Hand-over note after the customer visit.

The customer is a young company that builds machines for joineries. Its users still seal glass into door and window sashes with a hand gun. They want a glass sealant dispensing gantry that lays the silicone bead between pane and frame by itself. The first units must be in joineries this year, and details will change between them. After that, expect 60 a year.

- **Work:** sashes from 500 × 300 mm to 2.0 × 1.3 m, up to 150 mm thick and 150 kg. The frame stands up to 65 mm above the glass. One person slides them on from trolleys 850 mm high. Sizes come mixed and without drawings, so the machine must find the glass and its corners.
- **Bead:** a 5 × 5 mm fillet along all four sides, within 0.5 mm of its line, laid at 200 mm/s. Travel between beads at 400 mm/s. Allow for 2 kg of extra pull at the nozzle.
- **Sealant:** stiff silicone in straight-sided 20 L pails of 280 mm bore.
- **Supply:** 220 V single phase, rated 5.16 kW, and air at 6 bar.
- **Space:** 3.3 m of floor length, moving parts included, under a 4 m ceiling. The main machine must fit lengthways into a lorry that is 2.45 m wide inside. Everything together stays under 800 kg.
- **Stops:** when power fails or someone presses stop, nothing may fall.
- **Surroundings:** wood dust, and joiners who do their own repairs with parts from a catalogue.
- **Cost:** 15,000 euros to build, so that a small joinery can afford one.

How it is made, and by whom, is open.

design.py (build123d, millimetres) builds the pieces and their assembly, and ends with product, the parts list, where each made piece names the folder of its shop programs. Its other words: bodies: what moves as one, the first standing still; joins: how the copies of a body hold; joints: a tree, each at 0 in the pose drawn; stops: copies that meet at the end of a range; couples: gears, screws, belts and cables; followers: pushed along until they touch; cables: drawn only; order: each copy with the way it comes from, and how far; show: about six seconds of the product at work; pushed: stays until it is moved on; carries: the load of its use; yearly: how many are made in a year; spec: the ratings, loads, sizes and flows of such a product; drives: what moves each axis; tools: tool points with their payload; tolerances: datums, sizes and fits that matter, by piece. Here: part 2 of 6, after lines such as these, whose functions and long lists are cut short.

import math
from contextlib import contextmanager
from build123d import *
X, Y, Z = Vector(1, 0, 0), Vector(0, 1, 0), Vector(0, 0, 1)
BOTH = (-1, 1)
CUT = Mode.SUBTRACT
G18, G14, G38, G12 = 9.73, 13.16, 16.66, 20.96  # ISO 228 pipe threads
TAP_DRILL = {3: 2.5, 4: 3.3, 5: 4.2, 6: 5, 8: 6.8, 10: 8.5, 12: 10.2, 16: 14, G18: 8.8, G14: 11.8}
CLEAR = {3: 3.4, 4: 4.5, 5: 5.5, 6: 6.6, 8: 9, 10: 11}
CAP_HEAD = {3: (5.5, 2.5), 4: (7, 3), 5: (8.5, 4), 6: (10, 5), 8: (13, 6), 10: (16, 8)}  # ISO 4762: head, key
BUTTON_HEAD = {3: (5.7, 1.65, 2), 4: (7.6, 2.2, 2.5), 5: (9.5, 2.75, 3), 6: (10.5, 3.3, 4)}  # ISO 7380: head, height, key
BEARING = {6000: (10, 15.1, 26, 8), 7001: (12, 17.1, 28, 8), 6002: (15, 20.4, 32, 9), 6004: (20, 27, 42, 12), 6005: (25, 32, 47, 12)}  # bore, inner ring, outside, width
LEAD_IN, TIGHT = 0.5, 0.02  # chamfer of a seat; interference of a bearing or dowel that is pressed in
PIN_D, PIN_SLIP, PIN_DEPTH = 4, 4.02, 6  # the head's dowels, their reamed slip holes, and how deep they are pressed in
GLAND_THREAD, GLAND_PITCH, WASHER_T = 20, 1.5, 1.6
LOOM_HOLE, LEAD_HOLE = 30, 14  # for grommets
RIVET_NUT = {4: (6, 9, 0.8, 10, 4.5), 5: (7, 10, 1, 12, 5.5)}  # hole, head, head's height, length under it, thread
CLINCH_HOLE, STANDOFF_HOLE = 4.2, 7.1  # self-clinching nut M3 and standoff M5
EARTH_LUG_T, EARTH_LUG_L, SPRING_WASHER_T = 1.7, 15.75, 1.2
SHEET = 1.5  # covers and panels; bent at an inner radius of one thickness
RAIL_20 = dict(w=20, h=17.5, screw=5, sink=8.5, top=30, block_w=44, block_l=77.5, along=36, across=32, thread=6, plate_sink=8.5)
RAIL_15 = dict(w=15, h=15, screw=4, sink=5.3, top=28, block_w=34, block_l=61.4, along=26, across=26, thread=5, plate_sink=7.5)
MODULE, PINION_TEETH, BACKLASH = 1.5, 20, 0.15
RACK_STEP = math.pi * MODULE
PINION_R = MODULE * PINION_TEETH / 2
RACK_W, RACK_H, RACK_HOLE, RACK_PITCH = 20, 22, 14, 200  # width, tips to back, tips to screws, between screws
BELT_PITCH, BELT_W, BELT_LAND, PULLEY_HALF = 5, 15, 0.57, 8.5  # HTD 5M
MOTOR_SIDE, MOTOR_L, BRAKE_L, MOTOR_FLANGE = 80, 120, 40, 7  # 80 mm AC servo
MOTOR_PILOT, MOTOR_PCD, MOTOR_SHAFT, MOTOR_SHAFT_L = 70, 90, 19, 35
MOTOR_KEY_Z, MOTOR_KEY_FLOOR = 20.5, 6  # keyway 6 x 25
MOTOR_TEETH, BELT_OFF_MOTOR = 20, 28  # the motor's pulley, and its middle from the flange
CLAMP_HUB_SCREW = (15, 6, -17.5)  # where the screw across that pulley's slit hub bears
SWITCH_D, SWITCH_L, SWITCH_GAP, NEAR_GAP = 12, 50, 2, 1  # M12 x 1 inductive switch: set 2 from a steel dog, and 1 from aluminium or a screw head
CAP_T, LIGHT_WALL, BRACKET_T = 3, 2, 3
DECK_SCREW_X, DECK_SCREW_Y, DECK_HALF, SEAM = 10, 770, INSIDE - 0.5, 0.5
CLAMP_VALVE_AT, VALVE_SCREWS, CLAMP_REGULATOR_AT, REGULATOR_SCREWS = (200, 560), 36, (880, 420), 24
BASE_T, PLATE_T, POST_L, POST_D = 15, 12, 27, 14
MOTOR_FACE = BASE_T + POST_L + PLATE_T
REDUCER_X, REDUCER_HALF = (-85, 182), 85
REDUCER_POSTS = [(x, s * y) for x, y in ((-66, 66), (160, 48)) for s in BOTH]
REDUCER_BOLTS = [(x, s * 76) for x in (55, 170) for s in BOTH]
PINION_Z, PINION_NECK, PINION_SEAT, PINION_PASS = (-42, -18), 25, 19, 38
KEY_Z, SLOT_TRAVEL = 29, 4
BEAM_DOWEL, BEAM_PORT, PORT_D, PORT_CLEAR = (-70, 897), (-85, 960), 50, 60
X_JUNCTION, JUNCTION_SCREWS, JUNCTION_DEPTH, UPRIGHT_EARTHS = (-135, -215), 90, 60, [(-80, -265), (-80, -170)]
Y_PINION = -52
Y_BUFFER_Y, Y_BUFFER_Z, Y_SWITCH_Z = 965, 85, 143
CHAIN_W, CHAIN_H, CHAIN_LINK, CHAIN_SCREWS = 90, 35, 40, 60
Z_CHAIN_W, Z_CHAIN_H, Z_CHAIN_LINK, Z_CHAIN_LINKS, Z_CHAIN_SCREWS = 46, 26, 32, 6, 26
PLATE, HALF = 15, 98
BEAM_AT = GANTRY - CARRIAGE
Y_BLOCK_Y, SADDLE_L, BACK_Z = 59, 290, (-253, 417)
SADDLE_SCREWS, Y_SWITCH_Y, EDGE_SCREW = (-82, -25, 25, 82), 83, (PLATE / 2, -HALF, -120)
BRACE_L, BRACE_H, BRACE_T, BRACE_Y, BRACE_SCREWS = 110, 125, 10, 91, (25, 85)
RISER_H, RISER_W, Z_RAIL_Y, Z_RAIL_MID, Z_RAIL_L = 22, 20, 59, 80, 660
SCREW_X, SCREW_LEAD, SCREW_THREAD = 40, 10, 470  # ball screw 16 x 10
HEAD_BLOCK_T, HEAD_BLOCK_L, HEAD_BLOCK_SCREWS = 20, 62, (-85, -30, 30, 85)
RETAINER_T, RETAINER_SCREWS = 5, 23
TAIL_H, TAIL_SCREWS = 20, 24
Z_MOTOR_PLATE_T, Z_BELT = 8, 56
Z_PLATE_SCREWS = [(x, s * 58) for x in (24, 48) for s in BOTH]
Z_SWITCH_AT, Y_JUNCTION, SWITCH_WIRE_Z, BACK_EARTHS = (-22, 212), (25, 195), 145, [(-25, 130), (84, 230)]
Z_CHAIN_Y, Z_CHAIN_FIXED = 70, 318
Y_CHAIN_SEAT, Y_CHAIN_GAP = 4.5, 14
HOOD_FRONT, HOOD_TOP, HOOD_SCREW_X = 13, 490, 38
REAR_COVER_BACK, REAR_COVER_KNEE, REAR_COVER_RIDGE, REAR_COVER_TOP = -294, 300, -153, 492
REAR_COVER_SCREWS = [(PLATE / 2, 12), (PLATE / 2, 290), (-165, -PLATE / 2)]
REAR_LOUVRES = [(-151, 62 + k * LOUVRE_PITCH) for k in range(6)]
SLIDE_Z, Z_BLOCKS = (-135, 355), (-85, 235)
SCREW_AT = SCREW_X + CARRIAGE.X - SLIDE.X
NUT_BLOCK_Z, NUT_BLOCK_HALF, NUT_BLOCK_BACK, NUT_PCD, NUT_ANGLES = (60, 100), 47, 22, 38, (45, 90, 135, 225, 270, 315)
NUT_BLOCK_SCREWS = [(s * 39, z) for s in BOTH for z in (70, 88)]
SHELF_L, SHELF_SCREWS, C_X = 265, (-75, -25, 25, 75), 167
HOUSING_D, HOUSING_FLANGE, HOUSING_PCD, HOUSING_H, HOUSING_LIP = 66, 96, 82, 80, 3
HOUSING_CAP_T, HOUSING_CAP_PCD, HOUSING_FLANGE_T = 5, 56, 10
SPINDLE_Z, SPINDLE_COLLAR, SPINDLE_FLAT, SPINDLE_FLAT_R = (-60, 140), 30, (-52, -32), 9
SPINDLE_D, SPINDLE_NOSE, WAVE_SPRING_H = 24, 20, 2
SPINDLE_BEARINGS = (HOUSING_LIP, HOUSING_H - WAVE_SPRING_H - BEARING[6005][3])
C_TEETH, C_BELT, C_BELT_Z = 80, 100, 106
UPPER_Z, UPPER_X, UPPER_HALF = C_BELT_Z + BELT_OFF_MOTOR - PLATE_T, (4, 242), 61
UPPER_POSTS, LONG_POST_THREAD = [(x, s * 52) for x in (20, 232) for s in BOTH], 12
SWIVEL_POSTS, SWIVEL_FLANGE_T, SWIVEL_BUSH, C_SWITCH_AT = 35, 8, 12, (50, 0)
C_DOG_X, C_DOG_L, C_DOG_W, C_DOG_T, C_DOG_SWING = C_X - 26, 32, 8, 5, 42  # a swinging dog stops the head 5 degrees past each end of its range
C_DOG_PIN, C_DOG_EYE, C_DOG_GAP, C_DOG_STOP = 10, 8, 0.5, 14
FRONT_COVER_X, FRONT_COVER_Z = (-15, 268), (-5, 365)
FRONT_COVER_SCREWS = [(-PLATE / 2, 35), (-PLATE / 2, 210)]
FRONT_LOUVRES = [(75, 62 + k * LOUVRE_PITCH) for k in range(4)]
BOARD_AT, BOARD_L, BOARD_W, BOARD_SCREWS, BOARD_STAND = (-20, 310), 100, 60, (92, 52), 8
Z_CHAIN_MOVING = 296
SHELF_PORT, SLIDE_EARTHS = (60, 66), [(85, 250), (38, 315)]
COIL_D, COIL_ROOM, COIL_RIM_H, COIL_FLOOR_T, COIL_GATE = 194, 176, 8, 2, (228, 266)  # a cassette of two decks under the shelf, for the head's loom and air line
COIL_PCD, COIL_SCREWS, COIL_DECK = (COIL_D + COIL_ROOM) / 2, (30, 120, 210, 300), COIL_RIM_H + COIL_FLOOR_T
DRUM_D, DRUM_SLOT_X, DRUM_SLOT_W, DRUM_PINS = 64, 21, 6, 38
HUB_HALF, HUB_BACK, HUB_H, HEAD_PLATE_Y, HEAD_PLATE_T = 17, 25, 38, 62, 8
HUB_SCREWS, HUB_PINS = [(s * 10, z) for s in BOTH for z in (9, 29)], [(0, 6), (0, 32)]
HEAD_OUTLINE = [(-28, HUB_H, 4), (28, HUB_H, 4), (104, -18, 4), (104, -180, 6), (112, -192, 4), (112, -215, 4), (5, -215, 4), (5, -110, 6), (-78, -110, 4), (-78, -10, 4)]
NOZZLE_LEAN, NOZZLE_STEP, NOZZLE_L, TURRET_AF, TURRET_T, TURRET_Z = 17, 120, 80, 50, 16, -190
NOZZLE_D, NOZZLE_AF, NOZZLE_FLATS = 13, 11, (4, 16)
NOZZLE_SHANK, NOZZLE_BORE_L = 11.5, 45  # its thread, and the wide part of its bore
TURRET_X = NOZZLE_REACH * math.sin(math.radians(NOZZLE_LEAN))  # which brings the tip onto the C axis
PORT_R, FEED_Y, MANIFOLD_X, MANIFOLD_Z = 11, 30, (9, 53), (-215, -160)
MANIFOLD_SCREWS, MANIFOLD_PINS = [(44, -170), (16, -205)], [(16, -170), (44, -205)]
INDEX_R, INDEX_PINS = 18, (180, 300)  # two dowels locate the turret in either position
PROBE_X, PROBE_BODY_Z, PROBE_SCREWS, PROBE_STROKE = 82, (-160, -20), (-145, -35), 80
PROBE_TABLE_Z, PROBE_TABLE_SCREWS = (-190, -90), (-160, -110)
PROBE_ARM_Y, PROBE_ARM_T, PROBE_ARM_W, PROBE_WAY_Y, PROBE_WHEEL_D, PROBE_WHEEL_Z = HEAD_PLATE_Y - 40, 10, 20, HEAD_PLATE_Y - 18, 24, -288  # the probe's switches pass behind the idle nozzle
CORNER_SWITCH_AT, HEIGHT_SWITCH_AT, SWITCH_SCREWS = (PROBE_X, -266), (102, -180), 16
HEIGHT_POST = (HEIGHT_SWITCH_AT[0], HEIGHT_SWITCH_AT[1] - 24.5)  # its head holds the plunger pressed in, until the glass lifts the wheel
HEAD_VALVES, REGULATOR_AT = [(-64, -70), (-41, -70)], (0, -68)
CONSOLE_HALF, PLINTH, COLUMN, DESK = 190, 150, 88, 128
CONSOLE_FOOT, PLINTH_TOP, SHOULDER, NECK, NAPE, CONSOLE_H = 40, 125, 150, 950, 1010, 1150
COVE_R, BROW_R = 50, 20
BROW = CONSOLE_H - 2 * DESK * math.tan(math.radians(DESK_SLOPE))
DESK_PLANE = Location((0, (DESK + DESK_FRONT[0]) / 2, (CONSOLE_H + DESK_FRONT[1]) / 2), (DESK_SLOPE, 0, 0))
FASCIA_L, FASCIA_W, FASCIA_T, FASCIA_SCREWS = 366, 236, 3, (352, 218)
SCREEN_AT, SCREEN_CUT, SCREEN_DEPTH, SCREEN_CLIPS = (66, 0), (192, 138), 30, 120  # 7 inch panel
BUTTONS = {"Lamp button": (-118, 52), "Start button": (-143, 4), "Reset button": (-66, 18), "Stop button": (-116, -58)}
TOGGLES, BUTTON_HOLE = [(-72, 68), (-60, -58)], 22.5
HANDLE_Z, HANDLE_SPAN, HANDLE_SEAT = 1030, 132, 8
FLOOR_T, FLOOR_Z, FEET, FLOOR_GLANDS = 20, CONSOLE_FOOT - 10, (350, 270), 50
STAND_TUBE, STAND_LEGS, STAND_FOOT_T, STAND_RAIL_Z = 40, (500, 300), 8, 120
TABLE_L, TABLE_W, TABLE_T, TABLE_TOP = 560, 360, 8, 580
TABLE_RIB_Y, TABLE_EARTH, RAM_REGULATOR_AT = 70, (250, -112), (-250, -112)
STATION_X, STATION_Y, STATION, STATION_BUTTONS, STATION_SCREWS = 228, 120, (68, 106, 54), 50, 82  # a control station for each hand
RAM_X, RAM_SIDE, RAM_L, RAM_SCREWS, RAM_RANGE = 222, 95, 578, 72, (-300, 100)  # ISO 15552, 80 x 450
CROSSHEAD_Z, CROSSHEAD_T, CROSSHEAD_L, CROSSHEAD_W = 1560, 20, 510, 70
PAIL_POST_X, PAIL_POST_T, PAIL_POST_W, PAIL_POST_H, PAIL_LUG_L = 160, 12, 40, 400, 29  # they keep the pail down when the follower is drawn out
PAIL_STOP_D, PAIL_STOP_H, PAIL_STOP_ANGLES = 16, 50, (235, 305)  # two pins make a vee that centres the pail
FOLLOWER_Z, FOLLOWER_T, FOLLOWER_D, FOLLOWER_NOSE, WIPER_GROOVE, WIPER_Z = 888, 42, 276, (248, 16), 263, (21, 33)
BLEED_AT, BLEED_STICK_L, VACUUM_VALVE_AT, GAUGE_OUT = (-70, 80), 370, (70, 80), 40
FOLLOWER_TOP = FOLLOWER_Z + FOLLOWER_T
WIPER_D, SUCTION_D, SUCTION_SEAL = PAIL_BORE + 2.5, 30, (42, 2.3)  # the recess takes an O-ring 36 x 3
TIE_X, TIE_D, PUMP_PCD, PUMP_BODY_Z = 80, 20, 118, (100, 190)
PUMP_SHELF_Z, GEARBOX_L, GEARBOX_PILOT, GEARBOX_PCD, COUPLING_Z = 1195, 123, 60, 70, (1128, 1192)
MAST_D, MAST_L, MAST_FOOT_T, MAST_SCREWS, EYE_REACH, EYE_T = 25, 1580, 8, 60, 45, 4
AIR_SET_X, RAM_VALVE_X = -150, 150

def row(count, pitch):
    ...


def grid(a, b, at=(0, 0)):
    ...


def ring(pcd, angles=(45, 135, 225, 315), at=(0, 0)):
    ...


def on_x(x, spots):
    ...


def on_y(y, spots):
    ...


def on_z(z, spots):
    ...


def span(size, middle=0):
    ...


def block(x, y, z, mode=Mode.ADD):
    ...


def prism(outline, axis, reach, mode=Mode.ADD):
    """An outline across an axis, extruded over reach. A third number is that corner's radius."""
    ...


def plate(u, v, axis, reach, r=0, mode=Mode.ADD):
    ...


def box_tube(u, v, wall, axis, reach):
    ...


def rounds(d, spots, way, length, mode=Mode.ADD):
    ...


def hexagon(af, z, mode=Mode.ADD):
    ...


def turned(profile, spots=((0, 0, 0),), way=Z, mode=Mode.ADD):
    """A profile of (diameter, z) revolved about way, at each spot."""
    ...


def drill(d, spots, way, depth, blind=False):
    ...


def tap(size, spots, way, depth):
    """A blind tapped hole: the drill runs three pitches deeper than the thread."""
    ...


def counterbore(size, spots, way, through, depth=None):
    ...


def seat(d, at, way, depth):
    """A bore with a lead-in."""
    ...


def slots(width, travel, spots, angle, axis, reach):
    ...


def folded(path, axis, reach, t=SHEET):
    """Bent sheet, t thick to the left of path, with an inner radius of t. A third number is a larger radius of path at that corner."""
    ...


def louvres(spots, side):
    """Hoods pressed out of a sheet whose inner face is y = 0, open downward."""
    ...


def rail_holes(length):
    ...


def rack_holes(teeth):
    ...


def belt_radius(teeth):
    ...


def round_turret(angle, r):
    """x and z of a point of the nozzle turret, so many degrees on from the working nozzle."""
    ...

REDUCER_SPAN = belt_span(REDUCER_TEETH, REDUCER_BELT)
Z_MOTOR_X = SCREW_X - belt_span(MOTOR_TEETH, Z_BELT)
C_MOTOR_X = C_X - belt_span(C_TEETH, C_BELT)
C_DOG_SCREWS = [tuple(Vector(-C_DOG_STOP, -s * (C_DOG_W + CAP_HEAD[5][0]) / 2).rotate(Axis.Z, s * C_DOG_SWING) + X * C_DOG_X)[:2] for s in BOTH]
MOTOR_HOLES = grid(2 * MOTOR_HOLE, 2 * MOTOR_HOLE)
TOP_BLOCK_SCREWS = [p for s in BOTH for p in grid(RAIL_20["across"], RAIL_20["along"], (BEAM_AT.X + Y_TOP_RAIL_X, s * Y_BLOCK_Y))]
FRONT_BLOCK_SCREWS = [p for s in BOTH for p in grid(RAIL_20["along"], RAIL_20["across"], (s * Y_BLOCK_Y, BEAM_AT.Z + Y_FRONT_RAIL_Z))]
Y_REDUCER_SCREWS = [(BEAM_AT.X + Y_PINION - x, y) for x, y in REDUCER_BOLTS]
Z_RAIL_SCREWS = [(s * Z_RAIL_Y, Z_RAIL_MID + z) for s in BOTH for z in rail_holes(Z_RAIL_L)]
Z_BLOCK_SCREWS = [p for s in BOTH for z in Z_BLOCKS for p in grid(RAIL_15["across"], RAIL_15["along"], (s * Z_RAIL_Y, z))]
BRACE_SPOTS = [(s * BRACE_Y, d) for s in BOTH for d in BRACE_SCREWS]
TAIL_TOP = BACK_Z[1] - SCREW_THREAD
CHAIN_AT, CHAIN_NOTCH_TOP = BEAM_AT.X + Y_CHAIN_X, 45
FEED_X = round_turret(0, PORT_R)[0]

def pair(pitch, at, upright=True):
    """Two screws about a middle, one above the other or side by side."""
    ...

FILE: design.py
def reducer_base(toward_rack):
    """Its slots run at this angle, to set the mesh."""
    d, width = BEARING[6004][2:]
    with BuildPart() as base:
        plate(REDUCER_X, span(2 * REDUCER_HALF), "z", (0, BASE_T), 10)
        seat(d - TIGHT, (0, 0, 0), Z, width)
        drill(d - 5, [(0, 0, 0)], Z, BASE_T)
        counterbore(6, on_z(0, REDUCER_POSTS), Z, BASE_T)
        slots(CLEAR[6], SLOT_TRAVEL, REDUCER_BOLTS, toward_rack, "z", (0, BASE_T))
    return base.part


def make_reducer_base():
    return reducer_base(90)


def make_y_reducer_base():
    return reducer_base(0)


def motor_slots(x, reach):
    """A motor's pilot and screws, slotted to tension its belt."""
    slots(MOTOR_PILOT + 0.2, SLOT_TRAVEL, [(x, 0)], 0, "z", reach)
    slots(CLEAR[6], SLOT_TRAVEL, [(x + u, v) for u, v in MOTOR_HOLES], 0, "z", reach)


def make_reducer_lid():
    d, width = BEARING[6002][2:]
    with BuildPart() as lid:
        prism([(-78, -78, 10), (182, -55, 10), (182, 55, 10), (-78, 78, 10)], "z", (0, PLATE_T))
        seat(d - TIGHT, (0, 0, PLATE_T), -Z, width)
        drill(d - 5, [(0, 0, 0)], Z, PLATE_T)
        drill(CLEAR[6], on_z(0, REDUCER_POSTS), Z, PLATE_T)
        motor_slots(REDUCER_SPAN, (0, PLATE_T))
    return lid.part


def make_post():
    with BuildPart() as post:
        turned([(6, 0), (POST_D - 1, 0), (POST_D, 0.5), (POST_D, POST_L - 0.5), (POST_D - 1, POST_L), (6, POST_L)])
    return post.part


def involute_teeth(reach):
    base, root, tip = PINION_R * math.cos(math.radians(20)), PINION_R - 1.25 * MODULE, PINION_R + MODULE
    involute = lambda r: math.tan(a := math.acos(base / max(r, base))) - a
    half = lambda r: (RACK_STEP / 2 - BACKLASH) / (2 * PINION_R) + involute(PINION_R) - involute(r)
    at = lambda r, a: (r * math.cos(a), r * math.sin(a))
    step, foot = 2 * math.pi / PINION_TEETH, half(base) + 0.02
    with BuildSketch(Plane.XY.offset(reach[0]), mode=Mode.PRIVATE) as wheel:
        with BuildLine():
            for a in (k * step for k in range(PINION_TEETH)):
                for s in BOTH:
                    ThreePointArc(at(root, a + s * foot), at(root + 0.4, a + s * half(base)), at(base, a + s * half(base)))
                    ThreePointArc(*[at(r, a + s * half(r)) for r in (base, PINION_R + 0.3, tip)])
                ThreePointArc(at(tip, a - half(tip)), at(tip, a), at(tip, a + half(tip)))
                ThreePointArc(at(root, a + foot), at(root, a + step / 2), at(root, a + step - foot))
        make_face()
    extrude(wheel.sketch, reach[1] - reach[0], dir=Z)


def keyway(width, length, z, floor):
    """Cut into a shaft along z from +x."""
    slots(width, length - width, [(0, z)], 90, "x", (floor, floor + 10))


def make_pinion_shaft():
    """The pinion is cut on its shaft; a DIN 471 circlip holds it in the lid's bearing.
    The motor's peak puts 4.2 kN on the 6004 (5 kN static), and 90 MPa of bending on its journal."""
    big, d, groove, end = BEARING[6004][0] + 0.01, BEARING[6002][0] + 0.01, 14.3, MOTOR_FACE + 4
    low, high = BEARING[6004][3] + LEAD_IN, MOTOR_FACE - BEARING[6002][3]
    steps = [(0, PINION_Z[1]), (PINION_NECK, PINION_Z[1]), (PINION_NECK, 0), (big, 0), (big, low), (PINION_SEAT, low + LEAD_IN), (PINION_SEAT, high), (d, high)]
    with BuildPart() as shaft:
        turned(steps + [(d, MOTOR_FACE), (groove, MOTOR_FACE), (groove, MOTOR_FACE + 1.1), (d, MOTOR_FACE + 1.1), (d, end - 0.5), (d - 1, end), (0, end)])
        involute_teeth(PINION_Z)
        keyway(6, 25, KEY_Z, MOTOR_KEY_FLOOR)
    return shaft.part


# ================================================================ made pieces: carriage
def make_saddle():
    with BuildPart() as saddle:
        plate((-SADDLE_L, 0), span(2 * HALF), "z", (-PLATE, 0), 2)
        counterbore(5, on_z(0, TOP_BLOCK_SCREWS), -Z, PLATE, RAIL_20["plate_sink"])
        drill(6, on_z(0, Y_REDUCER_SCREWS), -Z, PLATE)
        drill(PINION_PASS, [(BEAM_AT.X + Y_PINION, 0, 0)], -Z, PLATE)
        drill(CLEAR[5], [(-d, y, 0) for y, d in BRACE_SPOTS], -Z, PLATE)
        tap(6, [(0, y, -PLATE / 2) for y in SADDLE_SCREWS], -X, 13)
        tap(5, on_y(-HALF, pair(44, (CHAIN_AT + 8, -PLATE / 2), False)), Y, 11)
        for s in BOTH:
            tap(4, on_y(s * HALF, REAR_COVER_SCREWS[2:]), -Y * s, 8)
    return saddle.part


def make_back_plate():
    with BuildPart() as back:
        plate(span(2 * HALF), BACK_Z, "x", (0, PLATE), 2)
        counterbore(5, on_x(PLATE, FRONT_BLOCK_SCREWS), -X, PLATE, RAIL_20["plate_sink"])
        counterbore(6, [(PLATE, y, -PLATE / 2) for y in SADDLE_SCREWS], -X, PLATE)
        drill(CLEAR[5], on_x(PLATE, BRACE_SPOTS), -X, PLATE)
        drill(4, on_x(PLATE, Z_RAIL_SCREWS + pair(JUNCTION_SCREWS, Y_JUNCTION) + pair(Z_CHAIN_SCREWS, (Z_CHAIN_Y, Z_CHAIN_FIXED + Z_CHAIN_LINK / 2), False)), -X, PLATE)
        drill(6, on_x(PLATE, pair(2 * TAIL_SCREWS, (0, TAIL_TOP - TAIL_H / 2), False)), -X, PLATE)
        drill(LEAD_HOLE, [(PLATE, Y_SWITCH_Y, SWITCH_WIRE_Z)], -X, PLATE)  # for a switch's lead
        drill(5, on_x(PLATE, BACK_EARTHS), -X, PLATE)
        drill(SWITCH_D, on_x(PLATE, [(Y_SWITCH_Y, BEAM_AT.Z + Y_SWITCH_Z), Z_SWITCH_AT]), -X, PLATE)
        tap(6, [(PLATE / 2, y, BACK_Z[1]) for y in HEAD_BLOCK_SCREWS], -Z, 13)
        for s in BOTH:
            tap(4, on_y(s * HALF, REAR_COVER_SCREWS[:2]), -Y * s, 8)
        tap(5, [EDGE_SCREW], Y, 12)
    return back.part


def make_brace():
    with BuildPart() as brace:
        prism([(0, 0), (BRACE_L, 0), (BRACE_L, 15), (15, BRACE_H), (0, BRACE_H)], "y", span(BRACE_T))
        tap(5, [(d, 0, 0) for d in BRACE_SCREWS], Z, 12)
        tap(5, [(0, 0, d) for d in BRACE_SCREWS], X, 12)
    return brace.part


def make_riser():
    with BuildPart() as riser:
        block(span(Z_RAIL_L), span(RISER_W), (0, RISER_H))
        drill(CLEAR[4], [(x, 0, RISER_H) for x in rail_holes(Z_RAIL_L)], -Z, RISER_H)
    return riser.part


def make_head_block():
    """Holds the ball screw's pair of angular-contact bearings."""
    d, width = BEARING[7001][2:]
    with BuildPart() as top:
        plate((0, HEAD_BLOCK_L), span(2 * HALF), "z", (0, HEAD_BLOCK_T), 2)
        seat(d, (SCREW_X, 0, 0), Z, 2 * width)
        drill(d - 5, [(SCREW_X, 0, 0)], Z, HEAD_BLOCK_T)
        counterbore(6, [(PLATE / 2, y, HEAD_BLOCK_T) for y in HEAD_BLOCK_SCREWS], -Z, HEAD_BLOCK_T)
        drill(5, on_z(0, pair(2 * RETAINER_SCREWS, (SCREW_X, 0)) + Z_PLATE_SCREWS), Z, HEAD_BLOCK_T)
        for s in BOTH:
            tap(4, [(HOOD_SCREW_X, s * HALF, HEAD_BLOCK_T / 2)], -Y * s, 8)
    return top.part


def make_retainer():
    with BuildPart() as retainer:
        plate(span(40), span(62), "z", (-RETAINER_T, 0), 6)
        drill(BEARING[7001][2] - 5, [(0, 0, 0)], -Z, RETAINER_T)
        drill(CLEAR[5], on_z(0, pair(2 * RETAINER_SCREWS, (0, 0))), -Z, RETAINER_T)
    return retainer.part


def make_tail_block():
    """The screw's tail bearing, and the slide's lower hard stop."""
    with BuildPart() as tail:
        plate((PLATE, HEAD_BLOCK_L - 2), span(68), "z", (-TAIL_H, 0), 2)
        seat(BEARING[6000][2] - TIGHT, (SCREW_X, 0, 0), -Z, BEARING[6000][3])
        drill(BEARING[6000][2] - 5, [(SCREW_X, 0, 0)], -Z, TAIL_H)
        counterbore(6, on_x(HEAD_BLOCK_L - 2, pair(2 * TAIL_SCREWS, (0, -TAIL_H / 2), False)), -X, HEAD_BLOCK_L - 2 - PLATE)
    return tail.part


def make_z_motor_plate():
    rear, neck, wing = round(Z_MOTOR_X) - 46, 44, 70
    with BuildPart() as mount:
        prism([(rear, -neck, 6), (2, -neck, 6), (2, -wing, 4), (HEAD_BLOCK_L - 2, -wing, 4), (HEAD_BLOCK_L - 2, wing, 4), (2, wing, 4), (2, neck, 6), (rear, neck, 6)], "z", (0, Z_MOTOR_PLATE_T))
        seat(MOTOR_PILOT + 0.1, (Z_MOTOR_X, 0, 0), Z, Z_MOTOR_PLATE_T)
        drill(6, [(Z_MOTOR_X + u, v, 0) for u, v in MOTOR_HOLES], Z, Z_MOTOR_PLATE_T)
        drill(30, [(SCREW_X, 0, 0)], Z, Z_MOTOR_PLATE_T)
        slots(CLEAR[5], SLOT_TRAVEL, Z_PLATE_SCREWS, 0, "z", (0, Z_MOTOR_PLATE_T))
    return mount.part


def make_belt_hood():
    top, out, low, front = HOOD_TOP - BACK_Z[1], HALF + SHEET, 0, HEAD_BLOCK_L + SHEET
    with BuildPart() as hood:
        folded([(out, low), (out, top), (-out, top), (-out, low)], "x", (HOOD_FRONT + SEAM, front - 2 * SHEET - 1))
        folded([(front, HEAD_BLOCK_T), (front, top), (HOOD_FRONT + SEAM, top)], "y", span(2 * out - 4 * SHEET - 2))
        drill(CLEAR[4], [(HOOD_SCREW_X, -out, HEAD_BLOCK_T / 2)], Y, 2 * out)
    return hood.part


def make_y_chain_bracket():
    with BuildPart() as bracket:
        folded([(0, -30), (0, Y_CHAIN_SEAT), (-Y_CHAIN_GAP - 2 * CHAIN_LINK, Y_CHAIN_SEAT)], "x", span(76), BRACKET_T)
        drill(CLEAR[5], on_y(0, pair(44, (8, -PLATE / 2), False)), -Y, BRACKET_T)
        drill(CLEAR[4], on_z(Y_CHAIN_SEAT, pair(CHAIN_SCREWS, (0, -Y_CHAIN_GAP - CHAIN_LINK / 2), False)), -Z, BRACKET_T)
    return bracket.part


def carriage_cover_side(side):
    back, low = REAR_COVER_BACK, -PLATE
    with BuildPart() as cheek:
        prism([(back, low), (HOOD_FRONT, low), (HOOD_FRONT, REAR_COVER_TOP), (REAR_COVER_RIDGE, REAR_COVER_TOP), (back, REAR_COVER_KNEE)], "y", (0, side * SHEET))
        drill(CLEAR[4], on_y(0, REAR_COVER_SCREWS), Y * side, SHEET)
        if side < 0:
            block(span(80, CHAIN_AT), (0, -SHEET), (low, CHAIN_NOTCH_TOP), CUT)  # the chain comes in here
        louvres(REAR_LOUVRES, side)
    return cheek.part


def make_carriage_cover_near():
    return carriage_cover_side(-1)


def make_carriage_cover_far():
    return carriage_cover_side(1)


def make_carriage_cover_roof():
    with BuildPart() as roof:
        folded([(HOOD_FRONT, REAR_COVER_TOP), (REAR_COVER_RIDGE, REAR_COVER_TOP), (REAR_COVER_BACK, REAR_COVER_KNEE), (REAR_COVER_BACK, -PLATE)], "y", span(2 * HALF))
        block((-Z_CHAIN_H - 6, HOOD_FRONT), (Z_CHAIN_Y - Z_CHAIN_W / 2 - 3, HALF), (REAR_COVER_TOP - SHEET, REAR_COVER_TOP), CUT)
    return roof.part


# ================================================================ made pieces: slide
def make_slide_plate():
    with BuildPart() as slide:
        plate(span(2 * HALF), SLIDE_Z, "x", (-PLATE, 0), 2)
        counterbore(4, on_x(0, Z_BLOCK_SCREWS), -X, PLATE, RAIL_15["plate_sink"])
        counterbore(6, on_x(0, NUT_BLOCK_SCREWS), -X, PLATE)
        counterbore(6, [(-PLATE, y, PLATE / 2) for y in SHELF_SCREWS], X, PLATE)
        drill(CLEAR[5], [(0, y, -d) for y, d in BRACE_SPOTS], -X, PLATE)
        drill(4, on_x(0, pair(Z_CHAIN_SCREWS, (Z_CHAIN_Y, Z_CHAIN_MOVING + Z_CHAIN_LINK / 2), False)), -X, PLATE)
        drill(5, on_x(0, SLIDE_EARTHS), -X, PLATE)
        tap(3, on_x(0, grid(*BOARD_SCREWS, BOARD_AT)), -X, 8)
        for s in BOTH:
            tap(4, on_y(s * HALF, FRONT_COVER_SCREWS), -Y * s, 8)
    return slide.part


def make_nut_block():
    height = NUT_BLOCK_Z[1] - NUT_BLOCK_Z[0]
    with BuildPart() as holder:
        plate((-NUT_BLOCK_BACK, -PLATE - SCREW_AT), span(2 * NUT_BLOCK_HALF), "z", (-height, 0), 2)
        seat(28.6, (0, 0, 0), -Z, height)  # with play, so that the nut finds its line
        tap(5, on_z(0, ring(NUT_PCD, NUT_ANGLES)), -Z, 12)
        tap(6, [(-PLATE - SCREW_AT, y, z - NUT_BLOCK_Z[1]) for y, z in NUT_BLOCK_SCREWS], -X, 13)
    return holder.part


def make_shelf():
    with BuildPart() as shelf:
        plate((0, SHELF_L), span(2 * HALF), "z", (0, PLATE), 2)
        seat(HOUSING_D + 0.05, (C_X, 0, PLATE), -Z, PLATE)
        drill(6, on_z(PLATE, ring(HOUSING_PCD, at=(C_X, 0))), -Z, PLATE)
        drill(CLEAR[5], [(d, y, PLATE) for y, d in BRACE_SPOTS], -Z, PLATE)
        drill(LOOM_HOLE, on_z(PLATE, pair(2 * SHELF_PORT[1], (SHELF_PORT[0], 0))), -Z, PLATE)
        counterbore(6, on_z(0, UPPER_POSTS), Z, PLATE)
        drill(4, on_z(0, ring(COIL_PCD, COIL_SCREWS, (C_X, 0))), Z, PLATE)
        tap(6, [(0, y, PLATE / 2) for y in SHELF_SCREWS], X, 13)
    return shelf.part


def make_long_post():
    length = UPPER_Z - PLATE
    with BuildPart() as post:
        rounds(POST_D, [(0, 0, 0)], Z, length)
        tap(6, [(0, 0, 0)], Z, LONG_POST_THREAD)
        tap(6, [(0, 0, length)], -Z, LONG_POST_THREAD)
    return post.part


def make_motor_shelf():
    with BuildPart() as shelf:
        plate(UPPER_X, span(2 * UPPER_HALF), "z", (0, PLATE_T), 8)
        motor_slots(C_MOTOR_X, (0, PLATE_T))
        drill(32, [(C_X, 0, 0)], Z, PLATE_T)
        drill(C_DOG_PIN, [(C_DOG_X, 0, 0)], Z, PLATE_T)
        drill(5, on_z(0, C_DOG_SCREWS), Z, PLATE_T)
        counterbore(6, on_z(0, pair(2 * SWIVEL_POSTS, (C_X, 0))), Z, PLATE_T)
        drill(SWITCH_D, [(C_X + C_SWITCH_AT[0], C_SWITCH_AT[1], 0)], Z, PLATE_T)
        drill(CLEAR[6], on_z(0, UPPER_POSTS), Z, PLATE_T)
    return shelf.part


def make_stop_dog():
    """Hangs under the motor shelf; the home flag swings it against a screw's head on either side."""
    with BuildPart() as dog:
        rounds(2 * C_DOG_EYE, [(0, 0, 0)], Z, C_DOG_T)
        plate((-C_DOG_L, 0), span(C_DOG_W), "z", (0, C_DOG_T), 3)
        drill(C_DOG_EYE, [(0, 0, 0)], Z, C_DOG_T)
    return dog.part


def make_stop_dog_pin():
    """Turns in the motor shelf, and is pressed into the dog."""
    eye, shank, head, top = C_DOG_EYE + 2 * TIGHT, C_DOG_PIN - 0.05, 14, C_DOG_T + C_DOG_GAP + PLATE_T
    with BuildPart() as pin:
        turned([(0, 0), (eye - 1, 0), (eye, LEAD_IN), (eye, C_DOG_T), (shank, C_DOG_T), (shank, top), (head, top), (head, top + 3), (0, top + 3)])
    return pin.part


def make_coil_rim():
    """The line comes in through its gate."""
    with BuildPart() as rim:
        rounds(COIL_D, [(0, 0, 0)], -Z, COIL_RIM_H)
        drill(COIL_ROOM, [(0, 0, 0)], -Z, COIL_RIM_H)
        prism([(0, 0), *ring(2 * COIL_D, COIL_GATE)], "z", (-COIL_RIM_H, 0), CUT)
        drill(CLEAR[4], on_z(0, ring(COIL_PCD, COIL_SCREWS)), -Z, COIL_RIM_H)
    return rim.part


def make_coil_floor():
    with BuildPart() as floor:
        rounds(COIL_D, [(0, 0, 0)], -Z, COIL_FLOOR_T)
        drill(DRUM_D + 3, [(0, 0, 0)], -Z, COIL_FLOOR_T)
        drill(CLEAR[4], on_z(0, ring(COIL_PCD, COIL_SCREWS)), -Z, COIL_FLOOR_T)
    return floor.part


def make_coil_drum():
    """Turns with the head. Each slot grips a coil's inner end, and leads it down beside the hub."""
    high = 2 * COIL_DECK
    with BuildPart() as drum:
        rounds(DRUM_D, [(0, 0, 0)], Z, high)
        drill(SPINDLE_D + 1, [(0, 0, 0)], Z, high)
        slots(DRUM_SLOT_W, DRUM_D / 2, [(s * DRUM_SLOT_X, s * (DRUM_SLOT_W / 2 - DRUM_D / 4)) for s in BOTH], 90, "z", (0, high))
        drill(PIN_D - 0.1, on_z(0, pair(DRUM_PINS, (0, 0))), Z, high)
    return drum.part


def make_spindle_housing():
    """Both outer rings slide in its H7 bore: the lower one stands on the lip, and a wave spring under the cap loads the upper one."""
    d, body, low, high = BEARING[6005][2], HOUSING_D, PLATE, PLATE + HOUSING_FLANGE_T
    lip = BEARING[6005][2] - 6
    with BuildPart() as housing:
        turned([(lip, 0), (body - 1, 0), (body, 0.5), (body, low), (HOUSING_FLANGE, low), (HOUSING_FLANGE, high), (body, high), (body, HOUSING_H), (d + 1, HOUSING_H), (d, HOUSING_H - 0.5), (d, HOUSING_LIP), (lip, HOUSING_LIP)])
        drill(CLEAR[6], on_z(high, ring(HOUSING_PCD)), -Z, HOUSING_FLANGE_T)
        tap(4, on_z(HOUSING_H, ring(HOUSING_CAP_PCD)), -Z, 9)
    return housing.part


def make_housing_cap():
    with BuildPart() as cap:
        rounds(HOUSING_D, [(0, 0, 0)], Z, HOUSING_CAP_T)
        drill(BEARING[6005][2] - 6, [(0, 0, 0)], Z, HOUSING_CAP_T)
        drill(CLEAR[4], on_z(0, ring(HOUSING_CAP_PCD)), Z, HOUSING_CAP_T)
    return cap.part


def make_spindle():
    """Hollow for the sealant, G1/4 at both ends. It is stepped, so that each bearing is pressed over its own seat only."""
    (low, high), d, width, bore = SPINDLE_Z, BEARING[6005][0] + 0.01, BEARING[6005][3], TAP_DRILL[G14]
    (a, b), nose, shank = SPINDLE_BEARINGS, SPINDLE_NOSE, SPINDLE_D
    lower = [(nose - 1, low), (nose, low + 0.5), (nose, low + HUB_H), (shank, low + HUB_H), (shank, a - 1), (d, a - 0.5), (d, a + width), (SPINDLE_COLLAR, a + width)]
    upper = [(SPINDLE_COLLAR, b), (d, b), (d, b + width + 0.5), (shank, b + width + 1), (shank, high - 0.5), (shank - 1, high)]
    with BuildPart() as spindle:
        turned([(G14, low), *lower, *upper, (G14, high), (G14, high - 14), (bore, high - 14), (bore, low + 14), (G14, low + 14)])
        keyway(8, 20, C_BELT_Z - 2, shank / 2 - 4)
        block((-20, 20), (-20, -SPINDLE_FLAT_R), SPINDLE_FLAT, CUT)
    return spindle.part


def slide_cover_side(side):
    with BuildPart() as cheek:
        block(FRONT_COVER_X, (0, side * SHEET), FRONT_COVER_Z)
        drill(CLEAR[4], on_y(0, FRONT_COVER_SCREWS), Y * side, SHEET)
        louvres(FRONT_LOUVRES, side)
    return cheek.part


def make_slide_cover_near():
    return slide_cover_side(-1)


def make_slide_cover_far():
    return slide_cover_side(1)


def make_slide_cover_front():
    (x0, x1), (z0, z1) = FRONT_COVER_X, FRONT_COVER_Z
    with BuildPart() as front:
        folded([(x1, z0), (x1, z1), (x0, z1)], "y", span(2 * HALF))
        slots(24, C_X - x0, [((C_X + x0) / 2, 0)], 0, "z", (z1 - SHEET, z1))  # open, so that the cover comes off past the standpipe
        block((x0, Z_CHAIN_H + 6), (Z_CHAIN_Y - Z_CHAIN_W / 2 - 3, HALF), (z1 - SHEET, z1), CUT)
    return front.part


def make_junction_board():
    with BuildPart() as board:
        block(span(BOARD_L), span(BOARD_W), (0, 1.6))
        drill(3.2, on_z(0, grid(*BOARD_SCREWS)), Z, 1.6)
    return board.part


# ================================================================ made pieces: head
def make_head_hub():
    with BuildPart() as hub:
        plate(span(2 * HUB_HALF), (-HUB_BACK, HEAD_PLATE_Y), "z", (0, HUB_H), 2)
        seat(SPINDLE_NOSE + 0.02, (0, 0, HUB_H), -Z, HUB_H)
        drill(8, [(0, -HUB_BACK, sum(SPINDLE_FLAT) / 2 - SPINDLE_Z[0])], Y, HUB_BACK)
        tap(5, on_y(HEAD_PLATE_Y, HUB_SCREWS), -Y, 11)
        drill(PIN_D - TIGHT, on_y(HEAD_PLATE_Y, HUB_PINS), -Y, PIN_DEPTH, True)
        drill(PIN_D - TIGHT, on_z(HUB_H, pair(DRUM_PINS, (0, 0))), -Z, PIN_DEPTH, True)
    return hub.part

def make_head_plate():
    with BuildPart() as carrier:
        prism(HEAD_OUTLINE, "y", (0, HEAD_PLATE_T))
        drill(CLEAR[5], on_y(0, HUB_SCREWS + MANIFOLD_SCREWS), Y, HEAD_PLATE_T)
        drill(PIN_SLIP, on_y(0, HUB_PINS + MANIFOLD_PINS), Y, HEAD_PLATE_T)
        drill(CLEAR[4], [(PROBE_X, 0, z) for z in PROBE_SCREWS], Y, HEAD_PLATE_T)
        drill(CLEAR[4], on_y(0, pair(REGULATOR_SCREWS, REGULATOR_AT)), Y, HEAD_PLATE_T)
        drill(3, on_y(0, [p for at in HEAD_VALVES for p in pair(VALVE_SCREWS, at)]), Y, HEAD_PLATE_T)
        drill(6, on_y(0, [HEIGHT_POST]), Y, HEAD_PLATE_T)
    return carrier.part


def make_nozzle_body():
    """Leads the sealant from the valve to the port behind the working nozzle."""
    face, port = TURRET_T / 2, round_turret(0, PORT_R)
    with BuildPart() as body:
        block(MANIFOLD_X, (face, HEAD_PLATE_Y), MANIFOLD_Z)
        tap(G14, [(FEED_X, FEED_Y, MANIFOLD_Z[1])], -Z, 11)
        drill(7, [(FEED_X, FEED_Y, MANIFOLD_Z[1])], -Z, MANIFOLD_Z[1] - port[1] + 4, True)
        drill(5.5, on_y(face, [port]), Y, FEED_Y - face)
        drill(11, on_y(face, [port]), Y, 1.2)  # O-ring 8 x 1.5
        tap(6, [(TURRET_X, face, TURRET_Z)], Y, 11)
        drill(PIN_D - TIGHT, on_y(face, [round_turret(a, INDEX_R) for a in INDEX_PINS]), Y, PIN_DEPTH, True)
        drill(PIN_D - TIGHT, on_y(HEAD_PLATE_Y, MANIFOLD_PINS), -Y, PIN_DEPTH, True)
        tap(5, on_y(HEAD_PLATE_Y, MANIFOLD_SCREWS), -Y, 10)
    return body.part


def make_nozzle_turret():
    """Hexagon bar; the nozzles point along its +y and 120 degrees on, and z = 0 is the sealing face."""
    angles = (90, 90 - NOZZLE_STEP)
    with BuildPart() as turret:
        hexagon(TURRET_AF, (0, TURRET_T))
        drill(CLEAR[6], [(0, 0, 0)], Z, TURRET_T)
        for x, y in ring(TURRET_AF, angles):
            tap(G18, [(x, y, TURRET_T / 2)], Vector(-x, -y, 0).normalized(), NOZZLE_SHANK + 1.5)
        drill(5.5, on_z(0, ring(2 * PORT_R, angles)), Z, TURRET_T / 2 + 1, True)
        drill(PIN_SLIP, on_z(0, ring(2 * INDEX_R, range(30, 360, NOZZLE_STEP))), Z, PIN_DEPTH + 2, True)
    return turret.part


def make_nozzle():
    """G1/8, with flats for a spanner."""
    wide, step, end, relief = 5, NOZZLE_BORE_L, -NOZZLE_SHANK, 8.3
    with BuildPart() as nozzle:
        turned([(wide, end), (relief, end), (G18, end + 0.7), (G18, -2), (relief, -2), (relief, 0), (NOZZLE_D, 0), (NOZZLE_D, step - 5), (4.5, NOZZLE_L), (3, NOZZLE_L), (3, step + 0.6), (wide, step)])
        for s in BOTH:
            block(span(NOZZLE_D), (s * NOZZLE_AF / 2, s * NOZZLE_D), NOZZLE_FLATS, CUT)
    return nozzle.part


def make_probe_arm():
    """The wheel turns on its edge, the corner switch stands ahead of its face, and its wing carries the height switch."""
    (left, right), top, low = span(PROBE_ARM_W, PROBE_X), PROBE_TABLE_SCREWS[1] + 12, PROBE_WHEEL_Z - 6
    wing, (under, over) = HEIGHT_SWITCH_AT[0] + 10, span(30, HEIGHT_SWITCH_AT[1])
    with BuildPart() as arm:
        prism([(left, top, 3), (right, top, 3), (right, over, 3), (wing, over, 3), (wing, under, 3), (right, under, 3), (right, low, 2), (left, low, 2)], "y", (0, PROBE_ARM_T))
        drill(CLEAR[4], [(PROBE_X, 0, z) for z in PROBE_TABLE_SCREWS], Y, PROBE_ARM_T)
        tap(5, [(left, PROBE_ARM_T / 2, PROBE_WHEEL_Z)], X, 11)
        drill(3, on_y(0, pair(SWITCH_SCREWS, CORNER_SWITCH_AT) + pair(SWITCH_SCREWS, HEIGHT_SWITCH_AT)), Y, PROBE_ARM_T)
    return arm.part


def make_probe_wheel():
    with BuildPart() as wheel:
        turned([(6.1, 0.2), (PROBE_WHEEL_D - 2, 0.2), (PROBE_WHEEL_D, 1.2), (PROBE_WHEEL_D, 8.8), (PROBE_WHEEL_D - 2, 9.8), (6.1, 9.8)])
    return wheel.part


# ================================================================ made pieces: console
WALL_PATH = [(PLINTH, CONSOLE_FOOT), (PLINTH, PLINTH_TOP), (COLUMN, SHOULDER, COVE_R), (COLUMN, NECK)]
NAPE_PATH = [(COLUMN, NECK), (DESK, NAPE), (DESK, CONSOLE_H)]
DESK_PATH = [(DESK, CONSOLE_H), (-DESK, BROW, BROW_R), (-DESK, NECK), (-COLUMN + SHEET, NECK)]
SKIN = span(2 * (CONSOLE_HALF - SHEET))


def make_console_side():
    outline = WALL_PATH + NAPE_PATH[1:] + DESK_PATH[1:3] + [(-y, *rest) for y, *rest in WALL_PATH[::-1]]
    with BuildPart() as side:
        prism([(*p, 2)[:3] for p in outline], "x", span(SHEET))
        drill(STANDOFF_HOLE, on_x(-SHEET / 2, pair(HANDLE_SPAN, (0, HANDLE_Z), False)), X, SHEET)
    return side.part


def make_console_wall():
    with BuildPart() as wall:
        folded(WALL_PATH, "x", SKIN)
    return wall.part


def make_console_nape():
    with BuildPart() as nape:
        folded([(COLUMN + SEAM, NECK + 2 * SEAM), NAPE_PATH[1], (DESK, CONSOLE_H - 2)], "x", SKIN)
    return nape.part


def make_console_desk():
    with BuildPart() as desk:
        folded(DESK_PATH, "x", SKIN)
        with Locations(DESK_PLANE):
            Box(FASCIA_SCREWS[0] - 20, FASCIA_SCREWS[1] - 20, 4 * SHEET, mode=CUT)
            with GridLocations(*FASCIA_SCREWS, 2, 2):
                Cylinder(CLINCH_HOLE / 2, 4 * SHEET, mode=CUT)
    return desk.part


def make_console_floor():
    with BuildPart() as floor:
        plate(SKIN, span(2 * (PLINTH - SHEET)), "z", (0, FLOOR_T), 2)
        drill(8, on_z(0, grid(*FEET)), Z, FLOOR_T)
        drill(GLAND_THREAD, on_z(0, pair(FLOOR_GLANDS, (0, 0))), Z, FLOOR_T)
    return floor.part


def make_fascia():
    with BuildPart() as fascia:
        plate(span(FASCIA_L), span(FASCIA_W), "z", (0, FASCIA_T), 4)
        plate(span(SCREEN_CUT[0], SCREEN_AT[0]), span(SCREEN_CUT[1], SCREEN_AT[1]), "z", (0, FASCIA_T), 1.5, CUT)
        drill(BUTTON_HOLE, on_z(0, BUTTONS.values()), Z, FASCIA_T)
        drill(12.2, on_z(0, TOGGLES), Z, FASCIA_T)
        drill(CLEAR[3], on_z(0, grid(*FASCIA_SCREWS)), Z, FASCIA_T)
    return fascia.part


# ================================================================ made pieces: pump
def stand_tube(length):
    with BuildPart() as tube:
        box_tube(span(STAND_TUBE), span(STAND_TUBE), LIGHT_WALL, "z", span(length))
    return tube.part


def make_stand_leg():
    return stand_tube(TABLE_TOP - TABLE_T - STAND_FOOT_T)


def make_stand_long_rail():
    return stand_tube(STAND_LEGS[0] - STAND_TUBE)


def make_stand_short_rail():
    return stand_tube(STAND_LEGS[1] - STAND_TUBE)


def make_stand_foot():
    with BuildPart() as foot:
        plate(span(60), (-30, 60), "z", (0, STAND_FOOT_T), 6)
        drill(13, [(0, 42, 0)], Z, STAND_FOOT_T)  # for a floor anchor
    return foot.part


def make_pump_table():
    with BuildPart() as table:
        plate(span(TABLE_L), span(TABLE_W), "z", (-TABLE_T, 0), 10)
        drill(CLEAR[10], on_z(0, [p for s in BOTH for p in grid(RAM_SCREWS, RAM_SCREWS, (s * RAM_X, 0))]), -Z, TABLE_T)
        drill(5, on_z(0, pair(56, (AIR_SET_X, -150), False)), -Z, TABLE_T)
        drill(3, on_z(0, pair(VALVE_SCREWS, (RAM_VALVE_X, -150), False)), -Z, TABLE_T)
        drill(CLEAR[4], on_z(0, pair(REGULATOR_SCREWS, RAM_REGULATOR_AT, False)), -Z, TABLE_T)
        drill(4, on_z(0, [p for s in BOTH for p in pair(STATION_SCREWS, (s * STATION_X, STATION_Y), False)]), -Z, TABLE_T)
    return table.part


def make_pail_post():
    with BuildPart() as post:
        block((0, PAIL_POST_T), span(PAIL_POST_W), (0, PAIL_POST_H))
    return post.part


def make_pail_lug():
    with BuildPart() as lug:
        block((PAIL_POST_T - PAIL_LUG_L, PAIL_POST_T), span(PAIL_POST_W), (0, PAIL_POST_T))
    return lug.part


def make_pail_stop():
    with BuildPart() as pin:
        rounds(PAIL_STOP_D, [(0, 0, 0)], Z, PAIL_STOP_H)
    return pin.part


def make_crosshead():
    with BuildPart() as bar:
        block(span(CROSSHEAD_L), span(CROSSHEAD_W), (0, CROSSHEAD_T))
        drill(21, on_z(0, pair(2 * RAM_X, (0, 0), False)), Z, CROSSHEAD_T)
        drill(CLEAR[10], on_z(0, pair(2 * TIE_X, (0, 0), False)), Z, CROSSHEAD_T)
        drill(8, on_z(0, pair(MAST_SCREWS, (0, 0), False)), Z, CROSSHEAD_T)
    return bar.part


def make_tie_rod():
    length, d = CROSSHEAD_Z - FOLLOWER_TOP, TIE_D
    with BuildPart() as rod:
        rounds(d, [(0, 0, 0)], Z, length)
        tap(10, [(0, 0, 0)], Z, 23)
        tap(10, [(0, 0, length)], -Z, 23)
    return rod.part


def make_follower():
    """Its coned nose draws the pail into line."""
    d, t, (recess, deep), (nose, cone), (low, high) = FOLLOWER_D, FOLLOWER_T, SUCTION_SEAL, FOLLOWER_NOSE, WIPER_Z
    with BuildPart() as follower:
        turned([(SUCTION_D, 0), (nose, 0), (d, cone), (d, low), (WIPER_GROOVE, low), (WIPER_GROOVE, high), (d, high), (d, t - 1), (d - 2, t), (recess, t), (recess, t - deep), (SUCTION_D, t - deep)])
        tap(6, on_z(t, ring(PUMP_PCD)), -Z, 13)
        tap(10, on_z(t, pair(2 * TIE_X, (0, 0), False)), -Z, 19)
        drill(G14, on_z(t, [BLEED_AT, VACUUM_VALVE_AT]), -Z, t)
    return follower.part


def make_pump_shelf():
    reach = TIE_X + 24
    with BuildPart() as shelf:
        plate(span(2 * reach), span(90), "z", (0, PLATE_T), 10)
        seat(GEARBOX_PILOT, (0, 0, PLATE_T), -Z, PLATE_T)
        drill(CLEAR[6], on_z(0, ring(GEARBOX_PCD)), Z, PLATE_T)
        for s in BOTH:
            seat(TIE_D + 0.1, (s * TIE_X, 0, PLATE_T), -Z, PLATE_T)
            drill(6, [(s * reach, 0, PLATE_T / 2)], -X * s, reach - TIE_X)
    return shelf.part


def make_mast():
    with BuildPart() as mast:
        rounds(MAST_D, [(0, 0, 0)], Z, MAST_L)
        drill(MAST_D - 4, [(0, 0, 0)], Z, MAST_L)
    return mast.part


def make_mast_foot():
    with BuildPart() as foot:
        plate(span(90), span(60), "z", (0, MAST_FOOT_T), 6)
        drill(CLEAR[8], on_z(0, pair(MAST_SCREWS, (0, 0), False)), Z, MAST_FOOT_T)
    return foot.part


def make_hose_eye():
    with BuildPart() as eye:  # wide enough for the hose's end
        plate(span(66), (-EYE_REACH - 33, 18), "z", (0, EYE_T), 28)
        drill(PORT_D, [(0, -EYE_REACH, 0)], Z, EYE_T)
    return eye.part


# ================================================================ bought pieces, to catalogue sizes
O = [(0, 0, 0)]


def make_cap_screw(d, length):
    head, key = CAP_HEAD[d]
    with BuildPart() as screw:
        turned([(0, -length), (d - 0.8, -length), (d, 0.4 - length), (d, 0), (head, 0), (head, 0.9 * d), (head - 0.2 * d, d), (0, d)])
        hexagon(key, (0.45 * d, d), CUT)
    return screw.part


def make_button_screw(d, length):
    head, high, key = BUTTON_HEAD[d]
    with BuildPart() as screw:
        turned([(0, -length), (d - 0.8, -length), (d, 0.4 - length), (d, 0), (head, 0), (head, 0.2 * high), (0.8 * head, 0.65 * high), (0.45 * head, high), (0, high)])
        hexagon(key, (0.35 * high, high), CUT)
    return screw.part


def make_set_screw(d, length):
    with BuildPart() as screw:
        turned([(0, -length), (0.7 * d, -length), (d, 0.15 * d - length), (d, 0), (0, 0)])
        hexagon(d / 2, (-0.5 * d, 0), CUT)
    return screw.part


def make_hexagon_bolt(d, length, af, high):
    with BuildPart() as bolt:
        rounds(d, O, -Z, length)
        hexagon(af, (0, high))
    return bolt.part


def make_nut(d, af, high):
    with BuildPart() as nut:
        hexagon(af, (0, high))
        drill(d, O, Z, high)
    return nut.part


def make_ring(bore, outside, high):
    with BuildPart() as washer:
        turned([(bore, 0), (outside, 0), (outside, high), (bore, high)])
    return washer.part


def make_pin(d, z0, z1):
    with BuildPart() as pin:
        turned([(0, z0), (d - 0.8, z0), (d, z0 + 0.4), (d, z1 - 0.4), (d - 0.8, z1), (0, z1)])
    return pin.part


def make_shoulder_screw(d, length, thread, thread_l, head, high):
    with BuildPart() as screw:
        turned([(0, -length - thread_l), (thread, -length - thread_l), (thread, -length), (d, -length), (d, 0), (head, 0), (head, high), (0, high)])
        hexagon(d / 2, (0.45 * high, high), CUT)
    return screw.part


def make_bearing_nut():
    with BuildPart() as nut:
        rounds(17, O, Z, 3)
        hexagon(17, (3, 10))
        drill(12, O, Z, 10)
    return nut.part


def make_rivet_nut(d):
    """It fills its hole; the collar that folds out behind the wall is left off"""
    hole, head, high, length, thread = RIVET_NUT[d]
    with BuildPart() as nut:
        turned([(d, -length), (hole - 0.8, -length), (hole, 0.4 - length), (hole, 0), (head, 0), (head, high), (d + 0.6, high), (d + 0.6, thread - length), (d, thread - length)])
    return nut.part


def make_clinch_nut():
    with BuildPart() as nut:
        turned([(3, -0.9), (CLINCH_HOLE, -0.9), (CLINCH_HOLE, 0), (6.3, 0), (6.3, 1.5), (3, 1.5)])
    return nut.part


def make_weld_stud():
    with BuildPart() as stud:
        turned([(0, 0), (6.5, 0), (6.5, 1), (4.5, 1), (4.5, 2), (5, 2), (5, 9.5), (4, 10), (0, 10)])
    return stud.part


def make_earth_lug():
    with BuildPart() as lug:
        plate((-4.25, 9), span(8.5), "z", (0, EARTH_LUG_T), 3)
        rounds(4.8, [(EARTH_LUG_L, 0, 2.5)], -X, 8)
        drill(3.1, [(EARTH_LUG_L, 0, 2.5)], -X, 6)
        drill(5.3, O, Z, EARTH_LUG_T)
    return lug.part


def make_circlip(groove, outside):
    with BuildPart() as clip:
        turned([(groove, 0), (outside, 0), (outside, 1), (groove, 1)])
        block((0, outside), span(2), (0, 1), CUT)
    return clip.part


def make_key(width, high, length):
    with BuildPart() as key:
        with BuildSketch(Plane.YZ):
            SlotOverall(length, width, rotation=90)
        extrude(amount=high)
    return key.part


def make_o_ring(bore, cord):
    with BuildPart() as seal:
        Torus((bore + cord) / 2, cord / 2)
    return seal.part


def make_inner_ring(size):
    bore, inner, outside, width = BEARING[size]
    return make_ring(bore, inner, width)


def make_outer_ring(size):
    bore, inner, outside, width = BEARING[size]
    return make_ring(inner + 0.6, outside, width)


def rail_section(size, play):
    w, h = size["w"] / 2 + play, size["h"]
    half = [(w, -play), (w, 0.45 * h), (w - 2.2, 0.58 * h), (w - 2.2, 0.68 * h), (w, 0.8 * h), (w, h + play)]
    return half + [(-y, z) for y, z in half[::-1]]


def make_rail(size, length):
    head, hole = CAP_HEAD[size["screw"]][0] + 1, size["screw"] + 0.6
    with BuildPart() as rail:
        prism(rail_section(size, 0), "x", span(length))
        turned([(0, 0), (head, 0), (head, size["sink"]), (hole, size["sink"]), (hole, size["h"]), (0, size["h"])], [(x, 0, size["h"]) for x in rail_holes(length)], -Z, CUT)
    return rail.part


def make_rail_block(size):
    with BuildPart() as runner:
        plate(span(size["block_w"]), (4.6, size["top"]), "x", span(0.65 * size["block_l"]), 1)
        block(span(size["block_l"]), span(size["block_w"] - 2), (4.6, size["top"] - 1.5))
        prism(rail_section(size, 0.1), "x", span(size["block_l"]), CUT)
        drill(size["screw"], on_z(size["top"], grid(size["along"], size["across"])), -Z, size["thread"])
    return runner.part


def make_rack(teeth):
    """Module 1.5, teeth toward -y, a gap at its middle; its screws lie on y = 0."""
    tip, lean = -RACK_HOLE, math.tan(math.radians(20))
    root, wide, narrow = tip + 2.25 * MODULE, RACK_STEP / 4 + 1.25 * MODULE * lean, RACK_STEP / 4 - MODULE * lean
    half = teeth * RACK_STEP / 2
    edge = [p for x in row(teeth, RACK_STEP) for p in ((x - wide, root), (x - narrow, tip), (x + narrow, tip), (x + wide, root))]
    with BuildPart() as rack:
        prism([(-half, root), *edge, (half, root), (half, tip + RACK_H), (-half, tip + RACK_H)], "z", (0, RACK_W))
        turned([(0, 0), (9.5, 0), (9.5, 7), (6, 7), (6, RACK_W), (0, RACK_W)], [(x, 0, RACK_W) for x in rack_holes(teeth)], -Z, CUT)
    return rack.part


def make_motor(length):
    """Flange on z = 0, shaft toward +z; power and encoder sockets on +x."""
    with BuildPart() as case:
        plate(span(MOTOR_SIDE), span(MOTOR_SIDE), "z", (22 - length, 0), 5)
        with Locations((0, 0, -MOTOR_FLANGE)):
            with PolarLocations(MOTOR_PCD / 2 + 8.5, 4, 45):
                Box(30, 13, length, align=(Align.CENTER, Align.CENTER, Align.MAX), mode=CUT)
        rounds(72, [(0, 0, -length)], Z, 22)
        rounds(MOTOR_PILOT, O, Z, 3)
        block((34, 54), span(22), (-50, -32))
        block((30, 54), span(22), (4 - length, 20 - length))
        if length > MOTOR_L:
            block((34, 54), span(16), span(14, 20 - MOTOR_L))  # the brake's socket
        drill(6.5, on_z(0, MOTOR_HOLES), -Z, MOTOR_FLANGE)
        drill(MOTOR_SHAFT + 0.1, [(0, 0, 3)], -Z, 83)
    return case.part


def make_motor_shaft():
    with BuildPart() as shaft:
        turned([(0, -79.9), (MOTOR_SHAFT, -79.9), (MOTOR_SHAFT, MOTOR_SHAFT_L - 1), (MOTOR_SHAFT - 2, MOTOR_SHAFT_L), (0, MOTOR_SHAFT_L)])
        keyway(6, 25, MOTOR_KEY_Z, MOTOR_KEY_FLOOR)
    return shaft.part


def make_pulley(teeth, bore, hub, hub_end, key=None, dog=None, flanged=False):
    """HTD 5M; z = 0 is the belt's middle. The hub reaches to hub_end; the keyway is (width, floor) on +x, with a set screw along +y.
    Only the motor's has flanges, so that the belt slides on over the other."""
    r, way = belt_radius(teeth) - BELT_LAND, 1 if hub_end > 0 else -1
    groove = ((-1.75, 0), (-1.05, 2.2), (1.05, 2.2), (1.75, 0))
    outline = [((r - deep) * math.cos(a), (r - deep) * math.sin(a)) for k in range(teeth) for u, deep in groove for a in [2 * math.pi * k / teeth + u / (r - deep)]]
    with BuildPart() as pulley:
        prism(outline, "z", span(2 * PULLEY_HALF))
        for s in BOTH if flanged else ():
            rounds(2 * r + 5, [(0, 0, s * PULLEY_HALF)], Z * s, 1.5)
        if teeth > MOTOR_TEETH:
            drill(2 * r - 16, [(0, 0, way * 10)], Z * -way, 11)
        web = -1 if teeth > MOTOR_TEETH else PULLEY_HALF
        rounds(hub, [(0, 0, way * web)], Z * way, abs(hub_end) - web)
        drill(bore + 0.04, [(0, 0, -30)], Z, 60)
        if key:
            block((0, key[1]), span(key[0] + 0.04), span(60), CUT)
            drill(4, [(0, 0, (hub_end + way * 10) / 2)], Y, hub)
        if dog:
            drill(6, on_z(PULLEY_HALF, [dog]), -Z, PULLEY_HALF)
    return pulley.part


def make_motor_pulley():
    """Too small for a keyway: an M5 screw draws its slit hub shut, for 25 N m."""
    (x, y, z), hub, end, slit = CLAMP_HUB_SCREW, 42, -24, 1.5
    with BuildPart() as pulley:
        add(make_pulley(MOTOR_TEETH, MOTOR_SHAFT, hub, end, flanged=True))
        block((0, hub), span(slit), (end, -10), CUT)
        block((0, hub), span(hub), (-11, -10), CUT)
        counterbore(5, [(x, hub / 2, z)], -Y, hub / 2, hub / 2 - y)
        drill(5, [(x, 0, z)], -Y, hub)
    return pulley.part
